**Product:** white LED spotlight with barn doors, for truss mounting

**Who and why**
- Hire firms and stand builders light cars and stands at shows, fairs and malls from high trusses. They need a narrow white beam, trimmed by hand on all four sides.

**Light and control**
- At least 250 W of LED power, with 70% of the light inside a 30° cone
- DMX512 on 3-pin XLR, in and out; address set and shown on the lamp

**Power**
- 100 to 240 V, 50/60 Hz, at most 400 W
- Locking 20 A mains connectors, so that lamps can be looped

**Size and mass**
- Without doors, mains plug fitted: at most 520 mm long and 320 mm across the head
- At most 9 kg with doors

**Rigging**
- Hangs from a truss clamp with an M12 bolt; separate point for a safety cable
- Suspension carries ten times the lamp's weight
- Aims 90° down and 45° up, and is locked by hand
- Each door leaf swings at least 90° and stays where it is put
- Doors come off without tools, but never by themselves

**Environment and standards**
- Indoors, IP20, full light in air up to 40 °C
- IEC 60598-2-17, protection class I (earthed)

**Service**
- Hire firms replace electronics and wearing parts with hand tools

**Volume and cost**
- 2,000 a year
- Works cost at most €300; tooling at most €200,000 over five years

**Our shop**
- We make stage and event lighting: sheet metal, tube and wire work, machining, welding, painting and assembly. Regular suppliers cast, forge, extrude, spin and mould, and make springs, glass, rubber and glass-epoxy circuit boards. Standard parts come from the catalogue.

## Design

**How many emitters, and how wide a head**

The LED power sets the head. An emitter of the 10 W class, run at about 9 W, suits a small collimating lens. On a hexagonal grid, 19 give 171 W, which is too little. A full 37 would raise the rated input from 350 W to about 418 W, over the limit. Leaving out the six corners gives 31 emitters and 279 W.

At a pitch of 35 mm the outermost lens centres lie 92.6 mm from the axis. The board is 220 mm across and the cast head's drum 236 mm. One large emitter with one reflector would need fewer parts, but would put all the heat, about 200 W, in one spot. Here each emitter sheds about 6.5 W over its own patch of heat sink.

**Everything in one line behind the beam**

The order from the front is mask, lenses, board, heat sink, fan, supply and connector panel. A supply box beside the head would shorten the lamp, but widen it and unbalance it sideways. In line, the lamp is 466 mm long over the plug.

The fan draws air in at the rear, past the supply, and drives it through the fins and out of slots in the head. A baffle closes the fins' rear side, so the air cannot return to the fan. The sink has 96 radial fins, 35 mm high, with about 4.3 m of total length: 4.3 × 0.035 × 2 = 0.3 m² of surface.

**A housing that opens like a case**

A closed tube would have to be wired blind through its end. Head and body therefore split lengthwise, and every terminal lies open during assembly. Each consists of two identical A380 castings, one turned 180° about the axis. One die then serves both halves, which suits the tooling budget. The price is a few unused bosses in every half.

Die casting asks for even 3 mm walls, 1.5° of draft and flared slot flanks. In return it forms the screw bosses, nut cages and seats. The head's rear lip clamps a grooved spigot on the body. The head halves stand 0.8 mm apart there, so the screws pull on the spigot and not on the seam. Lip and groove are masked before painting: bare metal, pressed together by the screws, earths both head halves through the body. Paint in this joint could insulate them.

**Hanging it by the neck**

Ten times 7.6 kg is 750 N. A yoke round the head would span about 280 mm; round the neck, its legs are 169 mm apart between centre lines. The bar is 31.75 × 4.76 mm, with a 13 mm clamp hole at mid-span.

- Free bending moment: 750 × 169 / 4 = 31.7 N m. With their feet clamped by the knobs, the legs take back about 8.3 N m at the corners, leaving 23.4 N m.
- Section modulus beside the hole: 18.75 × 4.76² / 6 = 71 mm³, so the stress is 330 MPa.

At this nominal thickness S355 steel stays below yield and S235 would not. The same bar at 280 mm would see about 500 MPa.

The rear barrel, 145 mm across, passes between legs 164.5 mm apart, so the lamp can point straight down and beyond. The pivot sits 34 mm behind the seam of head and body. At 26 mm the head would meet the yoke at 43° up, 2° short of the need; here it does so at 45.5°. The price is balance: the pivot lies behind the centre of gravity, which leaves a nose-heavy moment estimated at 5.5 N m. A knob tightened to 2 N m clamps with 2 / (0.2 × 0.008) = 1,250 N. On a fibre ring of 13 mm mean radius, with friction of 0.3, that holds 4.9 N m a side. Two knobs hold 9.8 N m, about 1.8 times the need; one alone would slip.

**Keeping 31 lenses on 31 emitters**

Each acrylic lens sits in a polycarbonate holder with two pegs in the board. Screwing down 31 holders would cost assembly time. Instead, one silicone sponge behind the mask presses all the lenses and holders down. Brass pillars 15 mm long set its squeeze at 0.5 mm. Lenses and holders are moulded, 62,000 of each a year.

The LED board is 0.8 mm glass-epoxy with heat vias, laid on paste. A metal core would run cooler, but our board supplier works in glass-epoxy.

**Doors that lift out, but do not fall out**

A steel ring with a rolled collar drops into three identical cast claws, at the sides and the bottom. A latch closes the top. Its lip reaches 6.4 mm below the collar's rim, and it must be slid 3.5 mm aside before it lifts. Loose thumbscrews would be simpler, but can be lost or left undone. Rubber pads in the claws keep the ring from turning.

The leaves hang on a 5 mm rod frame welded to the ring. They are 1.21 mm aluminium, about 0.6 kg for all four; 0.8 mm steel would nearly double that. A broad leaf's own weight turns it with about 0.17 N m. Hardened steel clips, set by a screw, give the friction.

**Sheet, strip and bought parts**

Mask, tray, panel, ring and leaves are laser-cut, which needs no tools at this volume. The 16,000 clips a year justify a progressive die. Supply, fan, guard, connectors, safety eye and fasteners are catalogue parts.

**Assembly**

1. Fit supply, driver board and pivot nuts into the lower body half, then add the finished rear panel.
2. Build the light engine on its heat sink, fan and optics included.
3. Set the lower head half on the spigot, lay in the engine, then wire and try the lamp.
4. Close the body, then the head.
5. Add claws, latch bracket, doors and latch, and last the yoke and knobs.

**Check against the brief**

- LED power: met, 279 W.
- Beam: to be tested.
- Input: met, 350 W rated, with a 100 to 240 V supply.
- DMX and mains looping: met, with an inlet and an outlet for each; the full 20 A through the internal leads is to be tested.
- DMX address: the panel has a display window and four button holes for it; setting and showing it are to be tested.
- Size: met, 466 mm long and 284 mm across, from bottom claw to latch.
- Mass: met, 7.6 kg.
- Suspension: M12 hole and safety eye met; tenfold load to be tested. The yoke's 330 MPa against 355 leaves little margin: a bar thinner than about 4.6 mm would yield, so a least thickness must be agreed with the steel supplier, or a thicker bar drawn, before release.
- Tilt: met straight down and beyond; upward it is 45.5° as drawn, where the head meets the yoke. The half degree to spare is about 1 mm there, so the tolerances of castings and yoke must still be added up, and the pivot moved back if they exceed it.
- Locking by hand: met by calculation, with both knobs tight.
- Leaves: swing met, over 200° each with the neighbouring pair out of the way; holding to be tested.
- Doors off without tools, and retained: met by the two-motion latch.
- IP20: met; the castings' air slots are about 5 mm wide at their narrowest, and the display's window in the panel is 11.5 mm high, both less than the 12 mm test finger.
- Full light at 40 °C: **missed**, by an estimate still to be tested. With the sink an estimated 27 K above the air and 4.3 K/W from emitter to sink, 40 + 27 + 6.5 × 4.3 = 95 °C. That is the acrylic's limit, so a thermistor dims the lamp if needed. Before release the lenses must be changed to polycarbonate like their holders, which stands about 115 °C; it bends light more, so their shape must be worked out anew, and it yellows sooner than acrylic so close to a hot emitter, so a long burn must show that they stay clear.
- IEC 60598-2-17: **missed** as long as the yoke has no earth lead; the rest is to be tested. Both body halves and the panel have earth points. The head halves are earthed through the spigot's bare groove, and this bond must be measured. The yoke is parted from the body by the fibre washers. Before release it must get a lead from the body, on a seat kept free of paint; where the lead comes out, and how it follows a swing of 271° clear of the knobs, has to be worked out. A shield covers the mains terminals under the vents.
- Service: met with hand tools, though opening the head means taking one screw from each side claw, and opening the body means removing the yoke as well.
- Cost and tooling: not costed; both must be worked out from suppliers' prices, against €300 and €200,000, before tools are ordered. Identical halves, identical claws, laser-cut sheet and catalogue parts serve them.

Two changes due before release are not yet in the model: it still has the acrylic lenses, and lacks the earth lead to the yoke.

One more trade-off: the four leaves do not all fold flat. The second pair comes to rest on the first.

design.py (build123d, millimetres) builds the pieces and their assembly, and ends with product, the parts list, where each made piece names the folder of its shop programs. Its other words: bodies: what moves as one, the first standing still; joins: how the copies of a body hold; joints: a tree, each at 0 in the pose drawn; after: joints that move first; holds_by: the pair that keeps a setting, or hand, or load; stops: copies that meet at the end of a range; springs: their two ends; cables: drawn only; order: each copy with the way it comes from, and how far; show: about six seconds of the product at work; stands: false if it is held, hung or bolted down; mounted: what a wall, door or bench holds; comes_out: pulls right out; yearly: how many are made in a year; spec: the ratings, loads, sizes and flows of such a product; turn: leaves its place by turning. Part 1 of 2:

FILE: design.py
"""LED exhibition spotlight, 31 x 10 W, with yoke and barn doors.

Lamp frame: origin in the middle of the mask's face, y toward the rear, z toward the latch.
Head and body are each two like castings that meet at z = 0.
"""
from functools import cache
from math import copysign, cos, radians, sin, tan

from build123d import *


TILT, PIVOT_HEIGHT = 14, 214
LEAF_OPEN = {"top": 39.5, "right": 16, "bottom": 11, "left": 18.5}

# Threads: pitch, tap drill, clearance hole
PITCH, PILOT, CLEAR = {3: 0.5, 4: 0.7, 6: 1}, {3: 2.5, 4: 3.3, 6: 5}, {3: 3.4, 4: 4.5, 6: 6.6}

# Castings
WALL, DRAFT = 3, 1.5
SLOT_W, SLOT_FLARE = 5, 20
POCKET_D, POCKET_FLOOR, BOSS_D, SHELL_THREAD = 8, 8, 8, 10

# Optics
LENS_PITCH, LENS_D, LENS_RIM_D, LENS_RIM_T = 35, 29, 31, 1.5
GATE_FLAT = 0.7
LENS_ROWS = {3: 2, 2: 5, 1: 6, 0: 5, -1: 6, -2: 5, -3: 2}
LENSES = [((k - (n - 1) / 2) * LENS_PITCH, row * LENS_PITCH * sin(radians(60))) for row, n in LENS_ROWS.items() for k in range(n)]
MASK_D, MASK_T = 228, 1.21
MASK_SCREWS = [(r * cos(radians(a + k)), r * sin(radians(a + k))) for r, a in ((94.5, 0), (80.8, 30), (53.5, 10.9)) for k in range(0, 360, 60)]
BOARD_SCREWS = [(20.2 * cos(radians(a)), 20.2 * sin(radians(a))) for a in (90, 210, 330)]  # they hold the board's middle down
STANDOFF_L, STANDOFF_STUD = 15, 6
GASKET_D, GASKET_T, GASKET_SQUEEZE, GASKET_HOLES = 222, 1.5, 0.5, (28, 6.2)  # holes for lenses and standoffs
LENS_SEAT = STANDOFF_L - GASKET_T + GASKET_SQUEEZE - LENS_RIM_T
HOLDER_H, HOLDER_WALL, HOLDER_FOOT_R, EMITTER_ROOM_D = LENS_SEAT + 1, 1.2, 9, 7.6
PEGS, PEG_D, PEG_L = ((0, -7), (0, 7)), 2, 0.7
BOARD_T, LED_BOARD_T, LED_BOARD_D = 1.6, 0.8, 220
LED_BOARD_Y = MASK_T + STANDOFF_L + LED_BOARD_T

# Heat sink and fan
SINK_R, SINK_T, FIN_H, FIN_ROOT, FIN_END = 114.5, 4.5, 35, 3, 107
FIN_SETS = ((24, 24, 0), (50, 24, 7.5), (85, 48, 3.75))  # inner radius, count, first angle
SINK_Y = LED_BOARD_Y + SINK_T
WIRE_X, WIRE_D, BUSH_D, RIB_H = 105.5, 10, 12, 3
LUG_R, LUG_W, LUG_H, SINK_SCREW_Y, SINK_SCREW_SEAT = 111, 9, 11.5, SINK_Y + 6.5, 118.5  # one screw from above and one from below hold the whole engine
SINK_THREAD, FAN_THREAD = 6, 12
FAN_S, FAN_T, FAN_P, FAN_BORE, FAN_HUB = 120, 25, 105, 115.6, 42  # 120 mm fan
FAN_SCREWS = [(x * FAN_P / 2, y * FAN_P / 2) for x in (-1, 1) for y in (-1, 1)]
BAFFLE_D, BAFFLE_T, GUARD_WIRE = 228, 1.5, 1.6
FAN_Y = SINK_Y + FIN_H + BAFFLE_T

# Head
HEAD_R, RIM_Y, DRUM_END, COLLAR_R, SEAM_Y = 118, -2, 62, 68.5, 140
BORE_R = HEAD_R - WALL
HEAD_SLOTS, HEAD_SLOT_ARC = (31.5, 53), (16, 75)
PAD_R, PAD_W, PAD_END = 122, 44, 20
HEAD_SCREWS, HEAD_BOSS_D = ((116, 30), (65.5, 130)), 13.5
CLAMP_Y, CLAMP_GAP = 110, 0.8  # the halves stand apart from here on, so that they clamp the body's spigot
CLAW_SCREW_X, CLAW_SCREW_Y = 9.5, 8

# Body
NECK_R, NECK_END, BARREL_R, BARREL_Y, BODY_END = 66, 196, 72.5, 208, 365
SPIGOT_R, SPIGOT_LIP_R = 60, 64.5
BODY_SLOTS, BODY_SLOT_ARC = [249 + 19.5 * k for k in range(5)], 28
RIB_Y = (BODY_SLOTS[1] + BODY_SLOTS[2]) / 2
BODY_SCREWS = ((61.5, 217), (61.5, 337))
POSTS, POST_Z, POST_THREAD = [(x, y) for x in (-48, 48) for y in (226, 294)], 28, 8
BOND_AT, BOND_THREAD = (-50, 312, 36), 7  # each half's earth boss
SHIELD_SIZE, SHIELD_CORNER, SHIELD_T, SHIELD_Y, SHIELD_Z = (88, 58), 4, 1.5, 325, 50
SHIELD_HOLES = ((-28, -8), (28, -8))
SHIELD_SCREWS = [(x, SHIELD_Y + y) for x, y in SHIELD_HOLES]
EYE_Z, EYE_LUG = 58.5, (12, 14)  # M6 safety eye
PIVOT_Y, STUD_HOLE, NUT_X, NUT_AF, NUT_H = 173.8, 8.4, 75, 13, 6.8  # ISO 4032 M8

# Yoke and knobs
YOKE_W, YOKE_H, YOKE_BAR, YOKE_T, YOKE_BEND = 174, 307, 31.75, 4.76, 16
YOKE_END, YOKE_HOLES, YOKE_HOLE_D, CLAMP_HOLE = 16, (115, 218), 6, 13  # M12 truss clamp bolt
FRICTION_D, FRICTION_BORE, FRICTION_T, WASHER_D, WASHER_T = 30, 22, 2, 24, 2
BOSS_X = YOKE_W / 2 - YOKE_T - FRICTION_T
KNOB_X = YOKE_W / 2 + WASHER_T
KNOB_R, KNOB_LOBE_R, KNOB_WAIST, KNOB_HUB_D, KNOB_NECK, KNOB_H, KNOB_WALL = 29, 6, 17, 16, 10, 21.5, 2.8
KNOB_DOME_R = 180
STUD_L, STUD_SEAT = 35, 12

# Rear panel, as seen from behind
PANEL_Y, PANEL_T, PANEL_D = 360, 1.52, 138
PANEL_SCREWS = [(x, z) for x in (-32, 32) for z in (-55, 55)]
SOCKETS = {"inlet": (-23, 34), "outlet": (23, 34), "data in": (-20, -35), "data out": (20, -35)}
SOCKET_D, SOCKET_SCREWS, SOCKET_FLANGE = 24, ((-9.5, 12), (9.5, -12)), 2  # D-size panel cut-out
SOCKET_HOLES = [(x + dx, y + dy) for x, y in SOCKETS.values() for dx, dy in SOCKET_SCREWS]
PLUG_L = 64
FUSE_AT, FUSE_D, FUSE_FLATS, EARTH_AT = (-47, 27), 12, 11, (44, -27)
TOOTHED_T, PALM_W, PALM_T, TUBE_D, TUBE_BORE, TUBE_L, TUBE_END = 0.5, 8, 1.6, 4.2, 2.6, 7, 14  # M4 toothed washer and ring terminal
CONTROL_SIZE, CONTROL_AT, CONTROL_POST_D, CONTROL_POST_L = (104, 32), (0, -2), 4.2, 12
CONTROL_HOLES = [(x, y) for x in (-48, 48) for y in (-12, 12)]
DISPLAY_AT, DISPLAY_SIZE, BUTTONS = (0, 6.5), (39, 11.5), [(x, -9) for x in (-18, -6, 6, 18)]
VENTS, VENT_SIZE = [(x, z) for x in (-17, 17) for z in (53, 59)] + [(-45, z) for z in (-23, -29, -35)], (18, 3)

# Supply, tray and driver
SUPPLY_SIZE, SUPPLY_Y, TRAY_SIZE, TRAY_T = (86, 160, 43), 235, (105, 130), 1.52
SUPPLY_HOLES, SUPPLY_THREAD = [(x, y) for x in (-30, 30) for y in (-50, 50)], 5.5
DRIVER_SIZE, DRIVER_Y, DRIVER_POST_L = (104, 112), 246, 50

# Where the leads meet the boards
LED_PADS = {"+48V": (-101, 17), "K1": (101, 17), "K2": (87, 10), "K3": (87, -10), "K4": (101, -17), "NTC": (-99, -12), "GND": (-99, -17)}
DRIVER_PLUGS = {"supply": (0, 49), "strings": (0, -46), "sensor": (-33, -50), "fan": (33, -50), "control": (-32, 50)}
CONTROL_PLUGS = {"driver": (34, -11), "dmx": (-34, -11)}
TERMINAL_PITCH, PLUG_PITCH = 5.08, 2

# Claws and latch
CLAW_W, CLAW_R, CLAW_FOOT_R, CLAW_SEAT_R = 32, 137, 131, 129.5
RADIAL_PLAY, AXIAL_PLAY = 1.2, 0.5  # a side, for the rolled and welded collar
GRIP_SIZE, GRIP_T, GRIP_Y, GRIP_SQUEEZE = (16, 6), 5, -31.8, 1  # the rubber pad in each claw
BRACKET_W, BRACKET_T, BRACKET_H = 44, 1.52, 21
PIN_Y, PIN_Z, PIN_HOLE = 9, 132.5, 4.2
SLEEVE_D, SLEEVE_WALL, SLEEVE_L, LATCH_HOLE = 5, 0.4, BRACKET_W - 2 * BRACKET_T, 5.2

# The latch, from its pin
LATCH_X, NOSE_W, LATCH_REAR, LATCH_STEP, LATCH_NOSE = (-11, SLEEVE_L / 2), 22, 10.5, -19, -47.8
LATCH_TOP, LATCH_PARTING, LATCH_WALL, LATCH_RECESS, CHEEK_DEPTH = 7, 2.5, 2.2, 3, 4.8
CHEEK_R = 6.3
LOOP_X, LOOP_W, LOOP_Y, LOOP_L, LOOP_TOP = 13.75, 5.5, -7, 23, 14.5
LATCH_SLIDE, LATCH_LIFT = 3.5, 45
HEEL_Y, HEEL_W, HEEL_Z, HEEL_TOP = 15.5, 2.6, 1.5, 5.5
LEDGE, SLIDE_STOP = (LATCH_X[0] - 0.3, -4, HEEL_Z - 0.4), (-18.5, LATCH_X[0] - LATCH_SLIDE - 0.1, 4)  # from x, to x, top
BASE_Z = PAD_R + BRACKET_T - PIN_Z
SPRING_WIRE, SPRING_D, SPRING_COILS, SPRING_FREE, SPRING_L = 0.6, 7.6, 4, 16.5, SLEEVE_L / 2 + LATCH_X[0]
CLOSER_WIRE, CLOSER_R, CLOSER_PITCH, CLOSER_X, CLOSER_FREE = 1, 3.3, 1.15, -4, 70  # the closing spring, wound 70 degrees tight
CLOSER_LEGS = ((27, 12.3), (12, 9.3))  # on the bracket, under the latch: slope, length
CLOSER_WIND = 7 * 360 + 180 - CLOSER_LEGS[0][0] + CLOSER_LEGS[1][0]
CLOSER_L = CLOSER_WIND / 360 * CLOSER_PITCH

# Barn doors
RING_D, RING_BORE, RING_T, RING_Y = 276, 242, 1.52, -41
ANGLE_LEG, ANGLE_T = 7.938, 1.5
FLANGE_R, FLANGE_Y = RING_BORE / 2 + ANGLE_LEG, RING_Y + ANGLE_LEG
GRIP_R = FLANGE_R - GRIP_SQUEEZE
ROD_D, FRAME_W, FRAME_BEND, FRAME_GAP = 5, 270, 12, 0.5
ROD_Y = RING_Y - RING_T - ROD_D / 2
LEAF_T, LEAF_ROOT, LEAF_ROOT_W, LEAF_CORNER = 1.21, 5, 250, 8
SIDE_SHOULDER, SIDE_W, SIDE_L, SIDE_TIP_W = 40, 259, 175, 140
BROAD_FLANGE, BROAD_W, BROAD_L, BROAD_TIP_W, BROAD_KINK, BROAD_BEND, BROAD_CORNER = 34, 272, 150, 362, 20, 2, 12
CLIP_X, CLIP_W, CLIP_L, CLIP_BACK, CLIP_T, CLIP_SCREW, CLIP_LIP_BEND = 78, 16, 24.5, 17.5, 0.8, 12, 2.25
POWDER_T = 0.06
CLIP_R = ROD_D / 2 + POWDER_T
LEAF_HOLES, CLINCH_HOLE = ((-CLIP_X, CLIP_SCREW), (CLIP_X, CLIP_SCREW)), 5.4

UP = (Align.CENTER, Align.CENTER, Align.MIN)
DOWN = (Align.CENTER, Align.CENTER, Align.MAX)
LAMP_AXIS = Axis((0, 0, 0), (0, -1, 0))


# Features that several pieces share

def half_turned(profile, rounds=()):
    """The upper half of a body of revolution about y; rounds are (index of a corner, radius)."""
    with BuildPart() as half:
        with BuildSketch() as section:
            Polygon(*profile, align=None)
            for corner, radius in rounds:
                fillet(section.vertices().sort_by_distance(profile[corner])[0], radius)
        revolve(axis=LAMP_AXIS, revolution_arc=180)
    return half.part


def vent_slot(radius, y, start, end):
    """A round-ended slot with flared flanks through a wall, between two angles from the top."""
    inner, depth = radius - WALL - 0.5, WALL + 1.5
    wide = SLOT_W / 2 + depth * tan(radians(SLOT_FLARE))
    with BuildPart() as slot:
        with BuildSketch(Plane.YZ.rotated((0, start, 0))):
            Polygon((y - SLOT_W / 2, inner), (y + SLOT_W / 2, inner), (y + wide, inner + depth), (y - wide, inner + depth), align=None)
        revolve(axis=Axis.Y, revolution_arc=end - start)
        with Locations(*[Rot(0, a, 0) * Pos(0, y, inner) for a in (start, end)]):
            Cone(SLOT_W / 2 - 0.05, wide - 0.05, depth, align=UP)
    return slot.part


def column(x, y, z, d, height):
    """A round boss or pocket that widens upward by the draft."""
    return Pos(x, y, z) * Solid.make_cone(d / 2, d / 2 + height * tan(radians(DRAFT)), height)


def block(x, y, z, size, height, taper=-DRAFT):
    """A drafted rib or pocket that stands on a rectangle."""
    with BuildPart() as rib:
        with BuildSketch(Plane.XY.offset(z)):
            with Locations((x, y)):
                Rectangle(*size)
        extrude(amount=height, taper=taper)
    return rib.part


def prism(outline, z, height):
    """An outline at z, drawn up or down; it narrows by the draft."""
    with BuildPart() as solid:
        with BuildSketch(Plane.XY.offset(z)):
            Polygon(*outline, align=None)
        extrude(amount=height, taper=DRAFT)
    return solid.part


def tapped(d, depth):
    """A blind thread down from the origin, with its pilot hole three pitches deeper."""
    with BuildPart() as hole:
        Cylinder(d / 2, depth, align=DOWN)
        Cylinder(PILOT[d] / 2, depth + 3 * PITCH[d], align=DOWN)
    return hole.part


def from_below(x, y, z=0):
    return Pos(x, y, z) * Rot(180, 0, 0)


def mirrored(half):
    """A whole outline from its +x half."""
    return [*half, *[(-x, *rest) for x, *rest in reversed(half)]]


def rounded_outline(corners):
    """A face through corners (x, y, radius)."""
    with BuildSketch() as outline:
        Polygon(*[c[:2] for c in corners], align=None)
        for x, y, radius in corners:
            if radius:
                fillet(outline.vertices().sort_by_distance((x, y))[0], radius)
    return outline.sketch


def bent_strip(points, thickness, radius):
    """The section of a strip bent along its middle line, with that inside radius."""
    with BuildSketch() as section:
        with BuildLine() as middle:
            FilletPolyline(*points, radius=radius + thickness / 2)
        trace(middle.line, line_width=thickness)
    return section.sketch


# Head

def head_outside():
    return half_turned([(0, RIM_Y), (BORE_R, RIM_Y), (HEAD_R, RIM_Y + 0.6), (HEAD_R, DRUM_END), (HEAD_R - 2, DRUM_END + 1.5), (HEAD_R - 2.5, 69),
                        (74, 102), (COLLAR_R, SEAM_Y - 1.5), (SPIGOT_R, SEAM_Y), (0, SEAM_Y)], ((5, 4), (6, 30), (7, 1)))


def key_bosses(play=0):
    """The head's rear screw bosses, which also key the body's spigot."""
    x, y = HEAD_SCREWS[1]
    return [block(side * (x + 0.3), y + 0.5, 0, (11 + play, 12 + play), 50) for side in (-1, 1)]


@cache
def head_room():
    """The inside of the head, running out of both ends."""
    with BuildPart() as room:
        add(half_turned([(0, -40), (BORE_R + 0.9, -40), (BORE_R, SINK_Y), (BORE_R, DRUM_END - 2), (BORE_R - 2.5, 67.4), (71.2, 100.4), (COLLAR_R - 2.6, SEAM_Y - 5),
                         (SPIGOT_R, SEAM_Y - 4), (SPIGOT_R, SEAM_Y + 40), (0, SEAM_Y + 40)], ((5, 33),)))
        rib = [(BORE_R + 1, SINK_Y), (BORE_R - RIB_H, SINK_Y), (BORE_R - RIB_H, SINK_Y + 2), (BORE_R + 1, SINK_Y + 3)]
        add([half_turned(rib), column(0, SINK_SCREW_Y, LUG_R - 0.1, LUG_W, 6)], mode=Mode.SUBTRACT)  # the heat sink's seat
        x, y = HEAD_SCREWS[0]
        add([column(-x, y, 0, HEAD_BOSS_D, 50), column(x, y, 0, HEAD_BOSS_D, 50), *key_bosses()], mode=Mode.SUBTRACT)
        with Locations((0, CLAMP_Y)):
            Box(2 * HEAD_R, DRUM_END, CLAMP_GAP / 2, align=(Align.CENTER, Align.MIN, Align.MIN))
    return room.part


def head_pockets():
    """Room for the screws' heads, open to the side, over cored leads for the drill."""
    with BuildPart() as pockets:
        with BuildSketch(Plane.XY.offset(POCKET_FLOOR + 2)):
            with Locations(*[(side * (x + 5), y) for x, y in HEAD_SCREWS for side in (-1, 1)]):
                SlotCenterToCenter(10, POCKET_D)
        extrude(amount=40, taper=-DRAFT)
        add([column(side * x, y, 0, 2.6, POCKET_FLOOR + 2) for x, y in HEAD_SCREWS for side in (-1, 1)])
        add([column(0, SINK_SCREW_Y, SINK_SCREW_SEAT, POCKET_D, 5), column(0, SINK_SCREW_Y, LUG_R - 1, 2.6, 9)])
    return pockets.part


def head_pad():
    """The seat of a claw or the latch, which runs out toward the rear."""
    with BuildPart() as pad:
        with BuildSketch(Plane.YZ):
            Polygon((RIM_Y - 0.1, 105), (DRUM_END - 1, 105), (DRUM_END - 1.5, HEAD_R - 1), (PAD_END, PAD_R), (RIM_Y + 0.4, PAD_R), align=None)
        extrude(amount=PAD_W, both=True)
        add(block(0, DRUM_END / 2, PAD_R - 17, (PAD_W + 6, 2 * DRUM_END), 18, taper=10), mode=Mode.INTERSECT)
    return pad.part


@cache
def head_casting():
    with BuildPart() as head:
        add(head_outside())
        add([head_pad().rotate(Axis.Y, a) for a in (-90, 0, 90)])
        split(bisect_by=Plane.XY)
        add([head_room(), head_pockets()], mode=Mode.SUBTRACT)
        add([block(side * (BORE_R - 5.5), HEAD_SLOTS[0], 29, (7, SLOT_W - 0.8), 14) for side in (-1, 1)], mode=Mode.SUBTRACT)  # the slots run on through the bosses
        add([vent_slot(HEAD_R, y, *sorted(side * a for a in HEAD_SLOT_ARC)) for y in HEAD_SLOTS for side in (-1, 1)], mode=Mode.SUBTRACT)
    return head.part


def make_head_half():
    with BuildPart() as head:
        add(head_casting())
        for x, y in HEAD_SCREWS:
            with Locations((-x, y)):
                Cylinder(CLEAR[4] / 2, POCKET_FLOOR + 3, align=UP, mode=Mode.SUBTRACT)
            with Locations((x, y)):
                Cylinder(2, POCKET_FLOOR + 3, align=UP, mode=Mode.SUBTRACT)
        with Locations(*pad_holes()):
            Cylinder(2, 10, align=DOWN, mode=Mode.SUBTRACT)
        with Locations((0, SINK_SCREW_Y, SINK_SCREW_SEAT)):
            Cylinder(CLEAR[4] / 2, 10, align=DOWN, mode=Mode.SUBTRACT)
    return head.part


def pad_holes():
    """M4 for claws and latch: two on top, one at each side."""
    return [Rot(0, a, 0) * Pos(side * CLAW_SCREW_X, CLAW_SCREW_Y, PAD_R) for a, side in ((0, -1), (0, 1), (90, -1), (-90, 1))]


# Body

def pivot_cone(x, y_half, z_half):
    """The pivot boss as an oval cone, from x inward."""
    with BuildPart() as cone:
        for at, more in ((x, 0), (x - 30, 1)):
            with BuildSketch(Plane.YZ.offset(at)):
                with Locations((PIVOT_Y, 0)):
                    Ellipse(y_half + 6 * more, z_half + 24 * more)
        loft(ruled=True)
        split(bisect_by=Plane.XY)
        mirror(about=Plane.YZ)
    return cone.part


@cache
def body_outside():
    with BuildPart() as outside:
        add(half_turned([(0, SEAM_Y - 8), (SPIGOT_R - WALL, SEAM_Y - 8), (SPIGOT_LIP_R, SEAM_Y - 7), (SPIGOT_LIP_R, SEAM_Y - 4.9), (SPIGOT_R, SEAM_Y - 4.15), (SPIGOT_R, SEAM_Y + 0.15),
                         (COLLAR_R, SEAM_Y + 1.3), (COLLAR_R, SEAM_Y + 4.5), (NECK_R, SEAM_Y + 6), (NECK_R, NECK_END), (BARREL_R, BARREL_Y),
                         (BARREL_R, BODY_END - 0.5), (BARREL_R - WALL, BODY_END), (0, BODY_END)], ((6, 1), (9, 8), (10, 6), (11, 1.5))))
        add(pivot_cone(BOSS_X, FRICTION_D / 2 + 1, FRICTION_D / 2 + 2))
        with Locations(*[Pos(side * BOSS_X, PIVOT_Y) * Rot(0, side * 90, 0) for side in (-1, 1)]):  # spigots for the friction washers
            Cone(FRICTION_BORE / 2 - 0.2, FRICTION_BORE / 2 - 0.3, FRICTION_T - 0.5, align=UP)
        split(bisect_by=Plane.XY)
        add(block(0, (SEAM_Y + BARREL_Y) / 2 + 0.5, NECK_R - 2, (18, BARREL_Y - SEAM_Y - 8), 3, taper=20))  # spine
    return outside.part


@cache
def body_room():
    """The inside of the body, running out of both ends."""
    bore = BARREL_R - WALL
    with BuildPart() as room:
        add(half_turned([(0, SEAM_Y - 50), (SPIGOT_R - WALL, SEAM_Y - 50), (SPIGOT_R - WALL, SEAM_Y + 2), (NECK_R - WALL, SEAM_Y + 7), (NECK_R - WALL, NECK_END + 1), (bore, BARREL_Y + 1),
                         (bore, PANEL_Y), (bore + 0.3, BODY_END), (bore + 0.3, BODY_END + 40), (0, BODY_END + 40)], ((4, 11), (5, 3))))
        add(pivot_cone(NUT_X + 0.2, FRICTION_D / 2 - 1.2, FRICTION_D / 2 + 2.2))
    return room.part


def eye_cores():
    """The cored lead for the safety eye's thread, and the pocket that thins its lug."""
    place, depth = Pos(0, PANEL_Y, EYE_Z) * Rot(90, 0, 0), EYE_LUG[1] - WALL
    return [place * Solid.make_cone(2.2, 1.7, depth), place * block(0, 8.2, 0, (7, 4.5), depth, taper=2)]

@cache
def body_casting():
    with BuildPart() as inside:
        for x, y in BODY_SCREWS:
            add([column(-x, y, 0, POCKET_D + 5, 50), column(x, y, 0, BOSS_D, 50), block(x + 6, y, 0, (10, 2.5), 30), block(-x - 6, y, 0, (8, 8), 30)])
        add([column(*BOND_AT, BOSS_D, 20), *[column(x, y, POST_Z, 6, 30) for x, y in POSTS], *[column(x, y, SHIELD_Z, 6, 17) for x, y in SHIELD_SCREWS]])
        add(half_turned([(BARREL_R - 1, RIB_Y - 2), (BARREL_R - WALL - 1.5, RIB_Y - 1), (BARREL_R - WALL - 1.5, RIB_Y + 1), (BARREL_R - 1, RIB_Y + 2)]))  # stiffening rib
        add([block(side * (NUT_X - 3.5), PIVOT_Y, 0, (12, NUT_AF + 5), 35) for side in (-1, 1)])  # nut cages
        for x, z in PANEL_SCREWS:
            if z > 0:  # lugs for the rear panel
                add(block(x, PANEL_Y - 3, z - 4, (7, 7), 16).split(Plane.XZ.offset(-PANEL_Y)))
        add(block(0, PANEL_Y - EYE_LUG[1] / 2, EYE_Z - EYE_LUG[0] / 2, EYE_LUG, 18).split(Plane.XZ.offset(-PANEL_Y)))  # the safety eye's lug and its rib
        add(block(0, PANEL_Y - 20, EYE_Z + 4, (WALL, 14), 9))
    with BuildPart() as body:
        add(body_outside())
        add([body_room() - inside.part, *eye_cores()], mode=Mode.SUBTRACT)
        add([vent_slot(BARREL_R, y, -BODY_SLOT_ARC, BODY_SLOT_ARC) for y in BODY_SLOTS], mode=Mode.SUBTRACT)
        add([column(-x, y, POCKET_FLOOR, POCKET_D, 50) for x, y in BODY_SCREWS], mode=Mode.SUBTRACT)
        add(key_bosses(0.3), mode=Mode.SUBTRACT)
        for side in (-1, 1):  # slots for the pivot nuts
            middle = side * (NUT_X - NUT_H / 2 - 0.15)
            add(block(middle, PIVOT_Y, 0, (NUT_H + 0.6, NUT_AF + 0.3), 7.7, taper=1), mode=Mode.SUBTRACT)
            add([block(middle, PIVOT_Y + k * 3.7, 7, (NUT_H, 5.2), 9, taper=3) for k in (-1, 1)], mode=Mode.SUBTRACT)
        with Locations((0, PIVOT_Y)):
            Cylinder(STUD_HOLE / 2, YOKE_W, rotation=(0, 90, 0), mode=Mode.SUBTRACT)
    return body.part


def make_body_half():
    with BuildPart() as body:
        add(body_casting())
        for x, y in BODY_SCREWS:
            with Locations((-x, y)):
                Cylinder(CLEAR[4] / 2, POCKET_FLOOR + 1, align=UP, mode=Mode.SUBTRACT)
            add(from_below(x, y) * tapped(4, SHELL_THREAD), mode=Mode.SUBTRACT)
        add([from_below(*BOND_AT) * tapped(4, BOND_THREAD), *[from_below(x, y, POST_Z) * tapped(3, POST_THREAD) for x, y in POSTS]], mode=Mode.SUBTRACT)
        add([from_below(x, y, SHIELD_Z) * tapped(3, POST_THREAD) for x, y in SHIELD_SCREWS], mode=Mode.SUBTRACT)
        with Locations(*[(x, PANEL_Y - 4, z) for x, z in PANEL_SCREWS if z > 0]):
            Cylinder(1.5, 10, rotation=(90, 0, 0), mode=Mode.SUBTRACT)
        with Locations((0, PANEL_Y, EYE_Z)):
            Cylinder(3, EYE_LUG[1] + 1, rotation=(90, 0, 0), align=UP, mode=Mode.SUBTRACT)
    return body.part


# Light engine; z runs along the beam

def heat_sink_casting(stock=0):
    """The board's face is z = 0; stock is what the lathe takes off it and off the rim."""
    with BuildPart() as sink:
        with Locations((0, 0, -SINK_T)):
            if stock:
                Cone(SINK_R + stock + 0.3, SINK_R + stock, SINK_T + stock, align=UP)
            else:
                Cylinder(SINK_R, SINK_T, align=UP)
        for start, count, first in FIN_SETS:
            fins = []
            for k in range(count):
                angle = first + 360 / count * k
                end = LUG_R - LUG_W - 5 if (angle + 4) % 90 < 8 else FIN_END  # room for the bushes and the lugs
                fins.append(block((start + end) / 2, 0, 0, (end - start, FIN_ROOT), FIN_H, taper=1.3).moved(from_below(0, 0, -SINK_T) * Rot(0, 0, angle)))
            add(fins)
        with Locations(*[from_below(x, y, -SINK_T) for x, y in MASK_SCREWS]):
            Cone(3.2, 2.9, 4.5, align=UP)
        add([column(x, y, -SINK_T - FIN_H, BOSS_D, FIN_H) for x, y in FAN_SCREWS])
        add([from_below(0, side * (LUG_R - LUG_W / 2), -SINK_T) * block(0, 0, 0, (LUG_W, LUG_W), LUG_H, taper=1) for side in (-1, 1)])
        with Locations((WIRE_X, 0, -SINK_T), (-WIRE_X, 0, -SINK_T)):
            Cone(WIRE_D / 2, WIRE_D / 2 + 0.4, SINK_T + 1, align=UP, mode=Mode.SUBTRACT)
    return sink.part


def make_heat_sink():
    with BuildPart() as sink:
        add(heat_sink_casting())
        add([Pos(x, y) * tapped(3, SINK_THREAD) for x, y in MASK_SCREWS], mode=Mode.SUBTRACT)
        add([from_below(x, y, -SINK_T - FIN_H) * tapped(4, FAN_THREAD) for x, y in FAN_SCREWS], mode=Mode.SUBTRACT)
        with Locations(*BOARD_SCREWS):
            Cylinder(1.5, SINK_T, align=DOWN, mode=Mode.SUBTRACT)
        with Locations(*lug_holes()):
            Cylinder(2, LUG_W, align=DOWN, mode=Mode.SUBTRACT)
    return sink.part


def lug_holes():
    return [Pos(0, side * LUG_R, LED_BOARD_Y - SINK_SCREW_Y) * Rot(-side * 90, 0, 0) for side in (-1, 1)]


def baffle_holes():
    return [((0, 0), FAN_BORE), ((-WIRE_X, 0), WIRE_D), ((WIRE_X, 0), WIRE_D), *[(at, CLEAR[4]) for at in FAN_SCREWS]]


def make_baffle():
    """It roofs the fins, so that the fan's air runs along them and out of the head's slots, and not back to the fan."""
    with BuildPart() as baffle:
        Cylinder(BAFFLE_D / 2, BAFFLE_T, align=UP)
        for at, d in baffle_holes():
            with Locations(at):
                Hole(d / 2)
    return baffle.part


def make_led_board():
    with BuildPart() as board:
        with BuildSketch():
            Circle(LED_BOARD_D / 2)
            with Locations(*MASK_SCREWS, *BOARD_SCREWS):
                Circle(1.6, mode=Mode.SUBTRACT)
            with Locations(*LENSES), Locations(*PEGS):
                Circle(PEG_D / 2 + 0.05, mode=Mode.SUBTRACT)
            with Locations((WIRE_X + 5, 0), (-WIRE_X - 5, 0)):
                SlotCenterToCenter(10, BUSH_D, mode=Mode.SUBTRACT)
        extrude(amount=LED_BOARD_T)
    return board.part


def make_lens_holder():
    rim = LENS_RIM_D / 2
    with BuildPart() as holder:
        with BuildSketch(Plane.XZ):
            Polygon((EMITTER_ROOM_D / 2, 0), (HOLDER_FOOT_R, 0), (rim + HOLDER_WALL, LENS_SEAT - HOLDER_WALL), (rim + HOLDER_WALL + 0.1, HOLDER_H),
                    (rim + 0.15, HOLDER_H), (rim + 0.1, LENS_SEAT), (rim - 0.3, LENS_SEAT), (rim - 0.5, LENS_SEAT - 0.6), (HOLDER_FOOT_R - 0.7, HOLDER_WALL),
                    (EMITTER_ROOM_D / 2 + 0.05, HOLDER_WALL), align=None)
        revolve()
        with Locations(*PEGS):
            Cone(PEG_D / 2 - 0.05, PEG_D / 2, PEG_L, align=DOWN)
    return holder.part


def make_lens():
    """A collimator: the cone reflects the side rays, the small dome in its middle refracts the rest. Its face tapers, to find its hole in the mask."""
    rim, face, shoulder, top = LENS_RIM_D / 2, GASKET_HOLES[0] / 2, LENS_SEAT + LENS_RIM_T, STANDOFF_L + MASK_T
    mouth, foot = EMITTER_ROOM_D / 2, HOLDER_WALL + 0.3
    with BuildPart() as lens:
        with BuildSketch(Plane.XZ):
            with BuildLine():
                Polyline((0, 5.5), (mouth - 0.3, 5.5), (mouth, foot), (5.5, foot))
                RadiusArc((5.5, foot), (12.5, LENS_SEAT), -40)
                Polyline((12.5, LENS_SEAT), (rim, LENS_SEAT), (rim - 0.05, shoulder), (face, shoulder), (face - 0.3, top), (5.5, top), (5, 9))
                RadiusArc((5, 9), (0.5, 11.7), -6)
                Polyline((0.5, 11.7), (0, 11.7), (0, 5.5))
            make_face()
        revolve()
        split(bisect_by=Plane.YZ.offset(rim - GATE_FLAT), keep=Keep.BOTTOM)
    return lens.part


def make_lens_gasket():
    """Silicone sponge behind the mask; it presses each lens into its holder, and the holder onto the board."""
    with BuildPart() as gasket:
        with BuildSketch():
            Circle(GASKET_D / 2)
            for points, d in zip((LENSES, MASK_SCREWS), GASKET_HOLES):
                with Locations(*points):
                    Circle(d / 2, mode=Mode.SUBTRACT)
        extrude(amount=GASKET_T)
    return gasket.part


def make_mask():
    with BuildPart() as mask:
        with BuildSketch():
            Circle(MASK_D / 2)
            with Locations(*LENSES):
                Circle(LENS_D / 2, mode=Mode.SUBTRACT)
            with Locations(*MASK_SCREWS):
                Circle(CLEAR[3] / 2, mode=Mode.SUBTRACT)
        extrude(amount=MASK_T)
    return mask.part


# Electrics

def flatted(d, flats):
    """A circle with two flats, which keep the fuse holder from turning."""
    with BuildSketch() as outline:
        Circle(d / 2)
        Rectangle(flats, d + 1, mode=Mode.INTERSECT)
    return outline.sketch


def panel_cutouts():
    """What the laser cuts of the rear panel."""
    with BuildSketch() as panel:
        Circle(PANEL_D / 2)
        for points, d in ((SOCKETS.values(), SOCKET_D), (PANEL_SCREWS + SOCKET_HOLES, CLEAR[3]), ([(0, -EYE_Z)], CLEAR[6]), ([EARTH_AT], CLEAR[4])):
            with Locations(*points):
                Circle(d / 2, mode=Mode.SUBTRACT)
        with Locations(FUSE_AT):
            add(flatted(FUSE_D + 0.3, FUSE_FLATS + 0.3), mode=Mode.SUBTRACT)
        with Locations(*VENTS):
            SlotOverall(*VENT_SIZE, mode=Mode.SUBTRACT)
        with Locations(CONTROL_AT):
            with Locations(DISPLAY_AT):
                RectangleRounded(*DISPLAY_SIZE, 1, mode=Mode.SUBTRACT)
            with Locations(*BUTTONS):
                Circle(2.25, mode=Mode.SUBTRACT)
    return panel.sketch


def make_rear_panel():
    with BuildPart() as panel:
        with BuildSketch():
            add(panel_cutouts())
            with Locations(CONTROL_AT), Locations(*CONTROL_HOLES):
                Circle(CONTROL_POST_D / 2, mode=Mode.SUBTRACT)  # drilled for self-clinching standoffs M3
        extrude(amount=PANEL_T)
    return panel.part


def make_tray():
    with BuildPart() as tray:
        with BuildSketch():
            RectangleRounded(*TRAY_SIZE, 4)
            with Locations(*SUPPLY_HOLES):
                Circle(CLEAR[4] / 2, mode=Mode.SUBTRACT)
            with Locations(*[(x, y - SUPPLY_Y) for x, y in POSTS]):
                Circle(CLEAR[3] / 2, mode=Mode.SUBTRACT)
        extrude(amount=TRAY_T)
    return tray.part


def make_mains_shield():
    """It lies under the rear vents and keeps what falls or is poked through them off the mains terminals."""
    with BuildPart() as shield:
        with BuildSketch():
            RectangleRounded(*SHIELD_SIZE, SHIELD_CORNER)
            with Locations(*SHIELD_HOLES):
                Circle(CLEAR[3] / 2, mode=Mode.SUBTRACT)
        extrude(amount=SHIELD_T)
    return shield.part


def plain_board(size, holes):
    with BuildPart() as board:
        with BuildSketch():
            Rectangle(*size)
            with Locations(*holes):
                Circle(1.6, mode=Mode.SUBTRACT)
        extrude(amount=BOARD_T)
    return board.part


def make_driver_board():
    return plain_board(DRIVER_SIZE, [(x, y - DRIVER_Y) for x, y in POSTS])


def make_control_board():
    return plain_board(CONTROL_SIZE, CONTROL_HOLES)


# Yoke and knob

def make_yoke():
    """The pivot axis is x."""
    leg, top = (YOKE_W - YOKE_T) / 2, YOKE_H - YOKE_T / 2
    with BuildPart() as yoke:
        with BuildSketch(Plane.XZ):
            add(bent_strip([(-leg, -YOKE_END), (-leg, top), (leg, top), (leg, -YOKE_END)], YOKE_T, YOKE_BEND))
        extrude(amount=YOKE_BAR / 2, both=True)
        with Locations((-leg, 0), (leg, 0)):
            Cylinder(STUD_HOLE / 2, YOKE_T, rotation=(0, 90, 0), mode=Mode.SUBTRACT)
        with Locations(*[(-leg, 0, z) for z in YOKE_HOLES]):
            Cylinder(YOKE_HOLE_D / 2, YOKE_T, rotation=(0, 90, 0), mode=Mode.SUBTRACT)
        with Locations((0, 0, top)):
            Cylinder(CLAMP_HOLE / 2, YOKE_T, mode=Mode.SUBTRACT)
    return yoke.part


def star(inset):
    """The four-lobed outline of the knob, inset all round."""
    lobe, turn = KNOB_R - KNOB_LOBE_R, radians(45)
    gap = lobe * cos(turn) - KNOB_WAIST
    hollow = ((lobe * sin(turn)) ** 2 + gap ** 2 - KNOB_LOBE_R ** 2) / (2 * (KNOB_LOBE_R + gap))  # radius of the flank that touches two lobes
    centres = [Vector(KNOB_WAIST + hollow, 0).rotate(Axis.Z, 45 + 90 * k) for k in range(-1, 4)]
    with BuildSketch() as outline:
        with BuildLine():
            for k in range(4):
                tip, after = (Vector(lobe, 0).rotate(Axis.Z, 90 * n) for n in (k, k + 1))
                a, b, c = (p + (q - p).normalized() * (KNOB_LOBE_R - inset) for p, q in ((tip, centres[k]), (tip, centres[k + 1]), (after, centres[k + 1])))
                ThreePointArc(a, tip.normalized() * (KNOB_R - inset), b)
                ThreePointArc(b, centres[k + 1].normalized() * (KNOB_WAIST - inset), c)
        make_face()
    return outline.sketch


def knob_moulding():
    """The hub's face is z = 0."""
    with BuildPart() as hollow:
        with BuildSketch(Plane.XY.offset(KNOB_NECK)):
            add(star(KNOB_WALL))
        extrude(amount=KNOB_H - KNOB_NECK - KNOB_WALL, taper=3)
        with Locations((0, 0, KNOB_H - KNOB_WALL)):
            Sphere(KNOB_DOME_R, align=DOWN, mode=Mode.INTERSECT)
        with Locations((0, 0, KNOB_NECK)):
            Cone(KNOB_HUB_D / 2 + 2, KNOB_HUB_D / 2 + 2.4, KNOB_H, align=UP, mode=Mode.SUBTRACT)
    with BuildPart() as knob:
        with BuildSketch(Plane.XY.offset(KNOB_NECK)):
            add(star(0))
        extrude(amount=KNOB_H - KNOB_NECK + 1, taper=2)
        with Locations((0, 0, KNOB_H)):
            Sphere(KNOB_DOME_R, align=DOWN, mode=Mode.INTERSECT)
        fillet(knob.faces().filter_by(GeomType.SPHERE)[0].outer_wire().edges().filter_by(lambda e: e.length > 1 and e.center().Z < KNOB_H - 0.5), 1.5)
        add(hollow.part, mode=Mode.SUBTRACT)
        Cone(KNOB_HUB_D / 2 - 0.3, KNOB_HUB_D / 2, KNOB_NECK, align=UP)
    return knob.part


def make_knob():
    return knob_moulding() - Pos(0, 0, STUD_SEAT) * make_stud()


# Claw and latch, in the lamp frame at the top of the head

def claw_casting():
    """Its front tooth is a wedge, which leads the ring in."""
    floor, lip = FLANGE_R + RADIAL_PLAY, RING_BORE / 2 + ANGLE_T + RADIAL_PLAY
    rear, tip, groove = PAD_END - 5, RING_Y + AXIAL_PLAY, FLANGE_Y - ANGLE_T - AXIAL_PLAY
    with BuildPart() as claw:
        with BuildSketch(Plane.YZ):
            Polygon((rear - 0.4, PAD_R), (rear, CLAW_FOOT_R), (3, CLAW_FOOT_R), (2.6, CLAW_R), (tip + 0.3, CLAW_R), (tip, CLAW_FOOT_R), (groove - 1.2, lip),
                    (groove - 0.2, lip), (groove, floor), (-24, floor), (-14.5, PAD_R + 5), (-14, lip), (-11, lip), (-10.6, PAD_R + 4),
                    (-3, PAD_R + 4), (-2.6, PAD_R), align=None)
        extrude(amount=CLAW_W / 2, both=True)
        with BuildSketch(Plane.XZ):
            Polygon(*mirrored([(CLAW_W / 2 - 0.4, PAD_R - 1), (CLAW_W / 2, CLAW_FOOT_R), (CLAW_W / 2 - 0.3, CLAW_R + 1)]), align=None)
        extrude(amount=50, both=True, mode=Mode.INTERSECT)
        with BuildPart(mode=Mode.SUBTRACT):  # the wedge-shaped recess in its back
            with BuildSketch(Plane.YZ):
                Polygon((-0.5, CLAW_R + 1), (-1.5, CLAW_R - 6), (tip + 2, CLAW_R), (tip + 2, CLAW_R + 1), align=None)
            extrude(amount=CLAW_W / 2, both=True)
            add(block(0, -20, CLAW_R - 7, (CLAW_W - 8, 60), 9, taper=-5), mode=Mode.INTERSECT)
        add([column(side * CLAW_SCREW_X, CLAW_SCREW_Y, CLAW_SEAT_R, 8, 5) for side in (-1, 1)], mode=Mode.SUBTRACT)
        add(block(0, CLAW_SCREW_Y - 1.5, PAD_R, (8, 10), 5.5, taper=5), mode=Mode.SUBTRACT)  # cored out
        with Locations(*[(side * CLAW_SCREW_X, CLAW_SCREW_Y, PAD_R) for side in (-1, 1)]):
            Cone(1.9, 1.7, 5.5, align=UP, mode=Mode.SUBTRACT)  # leads for the drill
        add(block(0, GRIP_Y, floor, [size + 0.3 for size in GRIP_SIZE], GRIP_R + GRIP_T - floor, taper=3), mode=Mode.SUBTRACT)  # the pad's pocket
    return claw.part


def make_claw():
    with BuildPart() as claw:
        add(claw_casting())
        with Locations(*[(side * CLAW_SCREW_X, CLAW_SCREW_Y, PAD_R) for side in (-1, 1)]):
            Cylinder(CLEAR[4] / 2, CLAW_R - PAD_R, align=UP, mode=Mode.SUBTRACT)
    return claw.part


def make_claw_pad():
    """The pads press on the rim of the collar's flange, and keep the doors as they were turned."""
    with BuildPart() as pad:
        Box(*GRIP_SIZE, GRIP_T, align=UP)
    return pad.part


def lug_outline():
    """A lug of the latch bracket above its bend: y, height over the pad, corner radius."""
    return [(PAD_END, 2 * BRACKET_T, 0), (PAD_END, 10, 0), (PAD_END - 4, BRACKET_H, 1.5), (RIM_Y + 4, BRACKET_H, 1.5), (RIM_Y + 1, 10, 0), (RIM_Y + 1, 2 * BRACKET_T, 0)]


def make_latch_bracket():
    """It stands on z = 0."""
    side, t = (BRACKET_W - BRACKET_T) / 2, BRACKET_T
    with BuildPart() as bracket:
        with BuildSketch(Plane.XZ.offset(-PAD_END)):
            add(bent_strip([(-side, BRACKET_H), (-side, t / 2), (side, t / 2), (side, BRACKET_H)], t, t))
        extrude(amount=PAD_END - RIM_Y)
        with BuildSketch(Plane.YZ):
            add(rounded_outline([(PAD_END, 0, 0), *lug_outline()[1:-1], (RIM_Y + 1, 0, 0)]))
            with Locations((PIN_Y, PIN_Z - PAD_R)):
                Circle(PIN_HOLE / 2, mode=Mode.SUBTRACT)
        extrude(amount=BRACKET_W, both=True, mode=Mode.INTERSECT)
        for start, end, top in (LEDGE, SLIDE_STOP):  # two tabs at the rear edge
            with BuildSketch(Plane.YZ.offset(start)):
                add(bent_strip([(PAD_END - t, t / 2), (PAD_END + 1.5 * t, t / 2), (PAD_END + 1.5 * t, PIN_Z - PAD_R + top)], t, t))
            extrude(amount=end - start, dir=(1, 0, 0))
        with Locations((-CLAW_SCREW_X, CLAW_SCREW_Y), (CLAW_SCREW_X, CLAW_SCREW_Y)):
            Hole(CLEAR[4] / 2)
    return bracket.part

def latch_room():
    """What the core forms of the latch: its hollow underside, and the window of its thumb loop."""
    near, far, nose = LATCH_X[0] + LATCH_WALL, LATCH_X[1] - LATCH_WALL, NOSE_W / 2 - LATCH_WALL
    step, front, roof = LATCH_STEP + LATCH_WALL, LATCH_NOSE + 2.8, LATCH_TOP - LATCH_WALL
    with BuildPart() as room:
        add(prism([(near, front), (nose, front), (nose, step), (far, step), (far, HEEL_Y), (near, HEEL_Y)], -7, 13))
        with BuildSketch(Plane.YZ):
            Polygon((front - 1, -7), (LATCH_REAR + 1, -7), (LATCH_REAR + 1, 1.2), (1, roof), (step + 2.5, roof), (step + 2, roof - LATCH_RECESS), (front - 1, roof - LATCH_RECESS), align=None)
        extrude(amount=BRACKET_W, both=True, mode=Mode.INTERSECT)
        add(block(LOOP_X, LOOP_Y + 0.5, 0, (LOOP_W + 1, LOOP_L - 6), LOOP_TOP - LATCH_WALL, taper=2))
    return room.part


def latch_casting():
    """The pin is the x axis. The lip drops over the collar's flange; the cheeks' rear corners stop the lift on the bracket."""
    near, far = LATCH_X
    plan = [(near, LATCH_NOSE), (NOSE_W / 2, LATCH_NOSE), (NOSE_W / 2, LATCH_STEP), (far, LATCH_STEP), (far, LATCH_REAR), (near, LATCH_REAR)]
    heel = [(near, 0), (near + HEEL_W, 0), (near + HEEL_W, HEEL_Y), (near, HEEL_Y)]
    lip, lift = RING_BORE / 2 + ANGLE_T - PIN_Z, radians(LATCH_LIFT)
    stop = (BASE_Z + LATCH_REAR * sin(lift)) / cos(lift)
    with BuildPart() as latch:
        add([prism(plan, LATCH_PARTING, height) for height in (6, -15)])
        with BuildSketch(Plane.YZ):
            Polygon((LATCH_NOSE - 1, lip), (LATCH_NOSE + 2, lip), (LATCH_NOSE + 2.3, -0.5), (-5, -CHEEK_DEPTH), (2, -CHEEK_DEPTH), (LATCH_REAR, stop),
                    (LATCH_REAR + 1, 3.4), (1, LATCH_TOP), (LATCH_NOSE - 1, LATCH_TOP), align=None)
            Circle(CHEEK_R)
        extrude(amount=BRACKET_W, both=True, mode=Mode.INTERSECT)
        add(block(LOOP_X, LOOP_Y, LATCH_PARTING, (LOOP_W + 0.5, LOOP_L), LOOP_TOP - LATCH_PARTING, taper=DRAFT))
        add(latch_room(), mode=Mode.SUBTRACT)
        add([prism(heel, LATCH_PARTING, z - LATCH_PARTING) for z in (HEEL_TOP, HEEL_Z)])
        add(block(0, (LATCH_STEP + LATCH_NOSE) / 2 + 2, LATCH_TOP - LATCH_RECESS, (NOSE_W - 5, LATCH_STEP - LATCH_NOSE - 1), 4, taper=-5), mode=Mode.SUBTRACT)
    return latch.part


def make_latch():
    with BuildPart() as latch:
        add(latch_casting())
        Cylinder(LATCH_HOLE / 2, 2 * BRACKET_W, rotation=(0, 90, 0), mode=Mode.SUBTRACT)
    return latch.part


def closer_legs():
    """Root and tip of each leg of the closing spring."""
    legs = []
    for side, x, (slope, length) in zip((-1, 1), (CLOSER_X, CLOSER_X + CLOSER_L), CLOSER_LEGS):
        root = Vector(x, 0, side * CLOSER_R).rotate(Axis.X, -slope)
        legs.append((root, root + Vector(0, length, 0).rotate(Axis.X, -slope)))
    return legs


def make_closing_spring():
    """A torsion spring on the sleeve; it lifts the latch's tail, and so shuts its nose."""
    with BuildPart() as spring:
        with Locations(Pos(CLOSER_X - CLOSER_WIRE / 2, 0) * Rot(0, 90, 0)):
            add(make_washer(2 * CLOSER_R - CLOSER_WIRE, 2 * CLOSER_R + CLOSER_WIRE, CLOSER_L + CLOSER_WIRE))
        for root, tip in closer_legs():
            with BuildSketch(Plane(root, z_dir=tip - root)):
                Circle(CLOSER_WIRE / 2 - 0.01)
            extrude(amount=(tip - root).length)
    return spring.part


def make_pin_sleeve():
    """It keeps the lugs apart when the pin is tightened; the latch slides and turns on it."""
    return make_washer(SLEEVE_D - 2 * SLEEVE_WALL, SLEEVE_D, SLEEVE_L)


def make_latch_spring():
    """A compression spring on the sleeve; it pushes the latch's heel over the ledge."""
    return make_washer(SPRING_D - 2 * SPRING_WIRE, SPRING_D, SPRING_L)


# Barn doors; for ring, collar and frame z runs along the beam

def make_ring():
    with BuildPart() as ring:
        with BuildSketch():
            Circle(RING_D / 2)
            Circle(RING_BORE / 2, mode=Mode.SUBTRACT)
        extrude(amount=RING_T)
    return ring.part


def make_collar():
    """An angle rolled leg out; its flange, at z = 0, runs in the claws."""
    bore = RING_BORE / 2
    with BuildPart() as collar:
        with BuildSketch(Plane.XZ):
            Polygon((bore, 0), (FLANGE_R, 0), (FLANGE_R, ANGLE_T), (bore + ANGLE_T, ANGLE_T), (bore + ANGLE_T, ANGLE_LEG), (bore, ANGLE_LEG), align=None)
        revolve()
    return collar.part


def make_hinge_frame():
    half = FRAME_W / 2
    with BuildPart() as frame:
        with BuildLine() as path:
            FilletPolyline((FRAME_GAP / 2, half), (half, half), (half, -half), (-half, -half), (-half, half), (-FRAME_GAP / 2, half), radius=FRAME_BEND)
        with BuildSketch(Plane((FRAME_GAP / 2, half), z_dir=(1, 0, 0))):
            Circle(ROD_D / 2)
        sweep(path=path.wire())
    return frame.part


# Leaves and clip: the rod is the x axis, y runs out along the leaf, z is its outer side

def leaf_blank(half):
    return rounded_outline(mirrored([(LEAF_ROOT_W / 2, LEAF_ROOT, LEAF_CORNER), *half]))


def side_blank():
    return leaf_blank([(SIDE_W / 2, SIDE_SHOULDER, LEAF_CORNER), (SIDE_TIP_W / 2, SIDE_L, LEAF_CORNER)])


def make_side_leaf():
    with BuildPart() as leaf:
        with BuildSketch(Plane.XY.offset(CLIP_R - LEAF_T)):
            add(side_blank())
        extrude(amount=LEAF_T, dir=(0, 0, 1))
        with Locations(*LEAF_HOLES):
            Hole(CLINCH_HOLE / 2)
    return leaf.part


def make_broad_leaf():
    """A narrow flange at the hinge, then the blade, kinked toward the beam."""
    under = CLIP_R - LEAF_T
    kink = Axis((0, BROAD_FLANGE, under - BROAD_BEND), (-1, 0, 0))
    with BuildPart() as blade:
        with BuildSketch(Plane.XY.offset(under)):
            add(rounded_outline(mirrored([(BROAD_W / 2, BROAD_FLANGE, 0), (BROAD_TIP_W / 2, BROAD_FLANGE + BROAD_L, BROAD_CORNER)])))
        extrude(amount=LEAF_T, dir=(0, 0, 1))
    with BuildPart() as leaf:
        with BuildSketch(Plane.XY.offset(under)):
            add(leaf_blank([(BROAD_W / 2, BROAD_FLANGE, 0)]))
        extrude(amount=LEAF_T, dir=(0, 0, 1))
        revolve(leaf.faces().sort_by(Axis.Y)[-1], kink, BROAD_KINK)
        add(blade.part.rotate(kink, BROAD_KINK))
        with Locations(*LEAF_HOLES):
            Hole(CLINCH_HOLE / 2)
    return leaf.part


def make_clip():
    """The screw runs in the leaf's clinch nut and draws the long leg tight on the rod; its lock nut clamps the short leg flat on the leaf."""
    r, t = CLIP_R, CLIP_T
    with BuildPart() as clip:
        with BuildSketch(Plane.YZ):
            Circle(r + t)
            Circle(r, mode=Mode.SUBTRACT)
            Rectangle(CLIP_L, 3 * ROD_D, align=(Align.MIN, Align.CENTER), mode=Mode.SUBTRACT)
            with Locations((0, r)):
                Rectangle(CLIP_BACK, t, align=Align.MIN)
            add(bent_strip([(0, -r - t / 2), (CLIP_L - t / 2, -r - t / 2), (CLIP_L - t / 2, r - LEAF_T)], t, CLIP_LIP_BEND))
        extrude(amount=CLIP_W / 2, both=True)
        with Locations((0, CLIP_SCREW)):
            Hole(CLEAR[4] / 2)
    return clip.part


# Bought parts

HEADS = {"ISO7380": {3: (5.7, 1.65, 2), 4: (7.6, 2.2, 2.5)}, "ISO7045": {3: (5.6, 2.4, 0), 4: (8, 3.1, 0)}, "ISO4762": {4: (7, 4, 3)}}  # diameter, height, key


def make_screw(kind, d, length):
    across, high, key = HEADS[kind][d]
    with BuildPart() as screw:
        Cylinder(across / 2, high, align=UP)
        fillet(screw.edges().sort_by(Axis.Z)[-1], high * {"ISO7380": 0.85, "ISO7045": 0.5, "ISO4762": 0.1}[kind])
        Cylinder(d / 2, length, align=DOWN)
        with BuildSketch(Plane.XY.offset(high)):
            if key:
                RegularPolygon(key / 2, 6, major_radius=False)
            else:
                Rectangle(d, d / 5)
                Rectangle(d / 5, d)
        extrude(amount=-0.6 * high, mode=Mode.SUBTRACT)
    return screw.part


def make_nut(d, flats, high, insert=0):
    with BuildPart() as nut:
        with BuildSketch():
            RegularPolygon(flats / 2, 6, major_radius=False)
        extrude(amount=high)
        Cylinder(flats / 2 - 0.2, high + insert, align=UP)
        Hole(d / 2)
    return nut.part


def make_washer(bore, d, thickness):
    with BuildPart() as washer:
        Cylinder(d / 2, thickness, align=UP)
        Hole(bore / 2)
    return washer.part


def make_stud():
    with BuildPart() as bolt:
        with BuildSketch():
            RegularPolygon(NUT_AF / 2, 6, major_radius=False)
        extrude(amount=5.3)
        Cylinder(4, STUD_L, align=DOWN)
    return bolt.part


def make_standoff(length):
    with BuildPart() as standoff:
        with BuildSketch():
            RegularPolygon(5.5 / 2, 6, major_radius=False)
        extrude(amount=length)
        Cylinder(1.5, STANDOFF_STUD, align=DOWN)
        with Locations((0, 0, length)):
            Hole(1.5, STANDOFF_STUD)
    return standoff.part


def make_clinch_nut():
    with BuildPart() as nut:
        Cylinder(7.9 / 2, 2, align=UP)
        Cylinder(CLINCH_HOLE / 2, 0.9, align=DOWN)
        Hole(2)
    return nut.part


def make_safety_eye():
    """Eye bolt M6 x 13: collar 20, ring 36 over 20."""
    with BuildPart() as bolt:
        Cylinder(3, 13, align=DOWN)
        Cylinder(10, 2.7, align=UP)
        with Locations((0, 0, 2.7)):
            Cone(9.8, 2.2, 3.3, align=UP)
        with Locations((0, 0, 18)):
            Torus(14, 4, rotation=(90, 0, 0))
    return bolt.part


def make_bush():
    """Its barb lies on z = 0, its flange behind the heat sink's plate."""
    bore, body, flange = WIRE_D / 2 - 1, WIRE_D / 2 - 0.05, BUSH_D / 2
    with BuildPart() as bush:
        with BuildSketch(Plane.XZ):
            Polygon((bore, -SINK_T - 1.2), (flange, -SINK_T - 1.2), (flange, -SINK_T), (body, -SINK_T), (body, 0), (body + 0.6, 0), (body - 0.3, 2.4), (bore, 2.4), align=None)
        revolve()
        with Locations((0, 0, 1 - SINK_T)):
            with PolarLocations(0, 2, angular_range=180):
                Box(BUSH_D, 1.2, 2 * SINK_T, align=UP, mode=Mode.SUBTRACT)
    return bush.part


def make_fan_frame():
    """The outlet is z = 0; the corners are ribbed for through screws."""
    with BuildPart() as frame:
        with BuildSketch(Plane.XY, Plane.XY.offset(FAN_T - 4)):
            RectangleRounded(FAN_S, FAN_S, 6)
        extrude(amount=4)
        Cylinder(FAN_S / 2 - 0.2, FAN_T, align=UP)
        with Locations(*FAN_SCREWS):
            Cylinder(4.5, FAN_T, align=UP)
            Hole(2.15)
        Hole(FAN_BORE / 2)
        Cylinder(FAN_HUB / 2, 3.4, align=UP)
        with PolarLocations(0, 2, angular_range=180):
            Box(FAN_BORE + 1, 4.4, 3.4, align=UP)
    return frame.part


def make_fan_rotor():
    with BuildPart() as rotor:
        with Locations((0, 0, 3.8)):
            Cylinder(FAN_HUB / 2, FAN_T - 4.3, align=UP)
        with PolarLocations(36, 7):
            with Locations((0, 0, FAN_T / 2 + 1.5)):
                Box(38, 26, 1.2, rotation=(40, 0, 0))
    return rotor.part
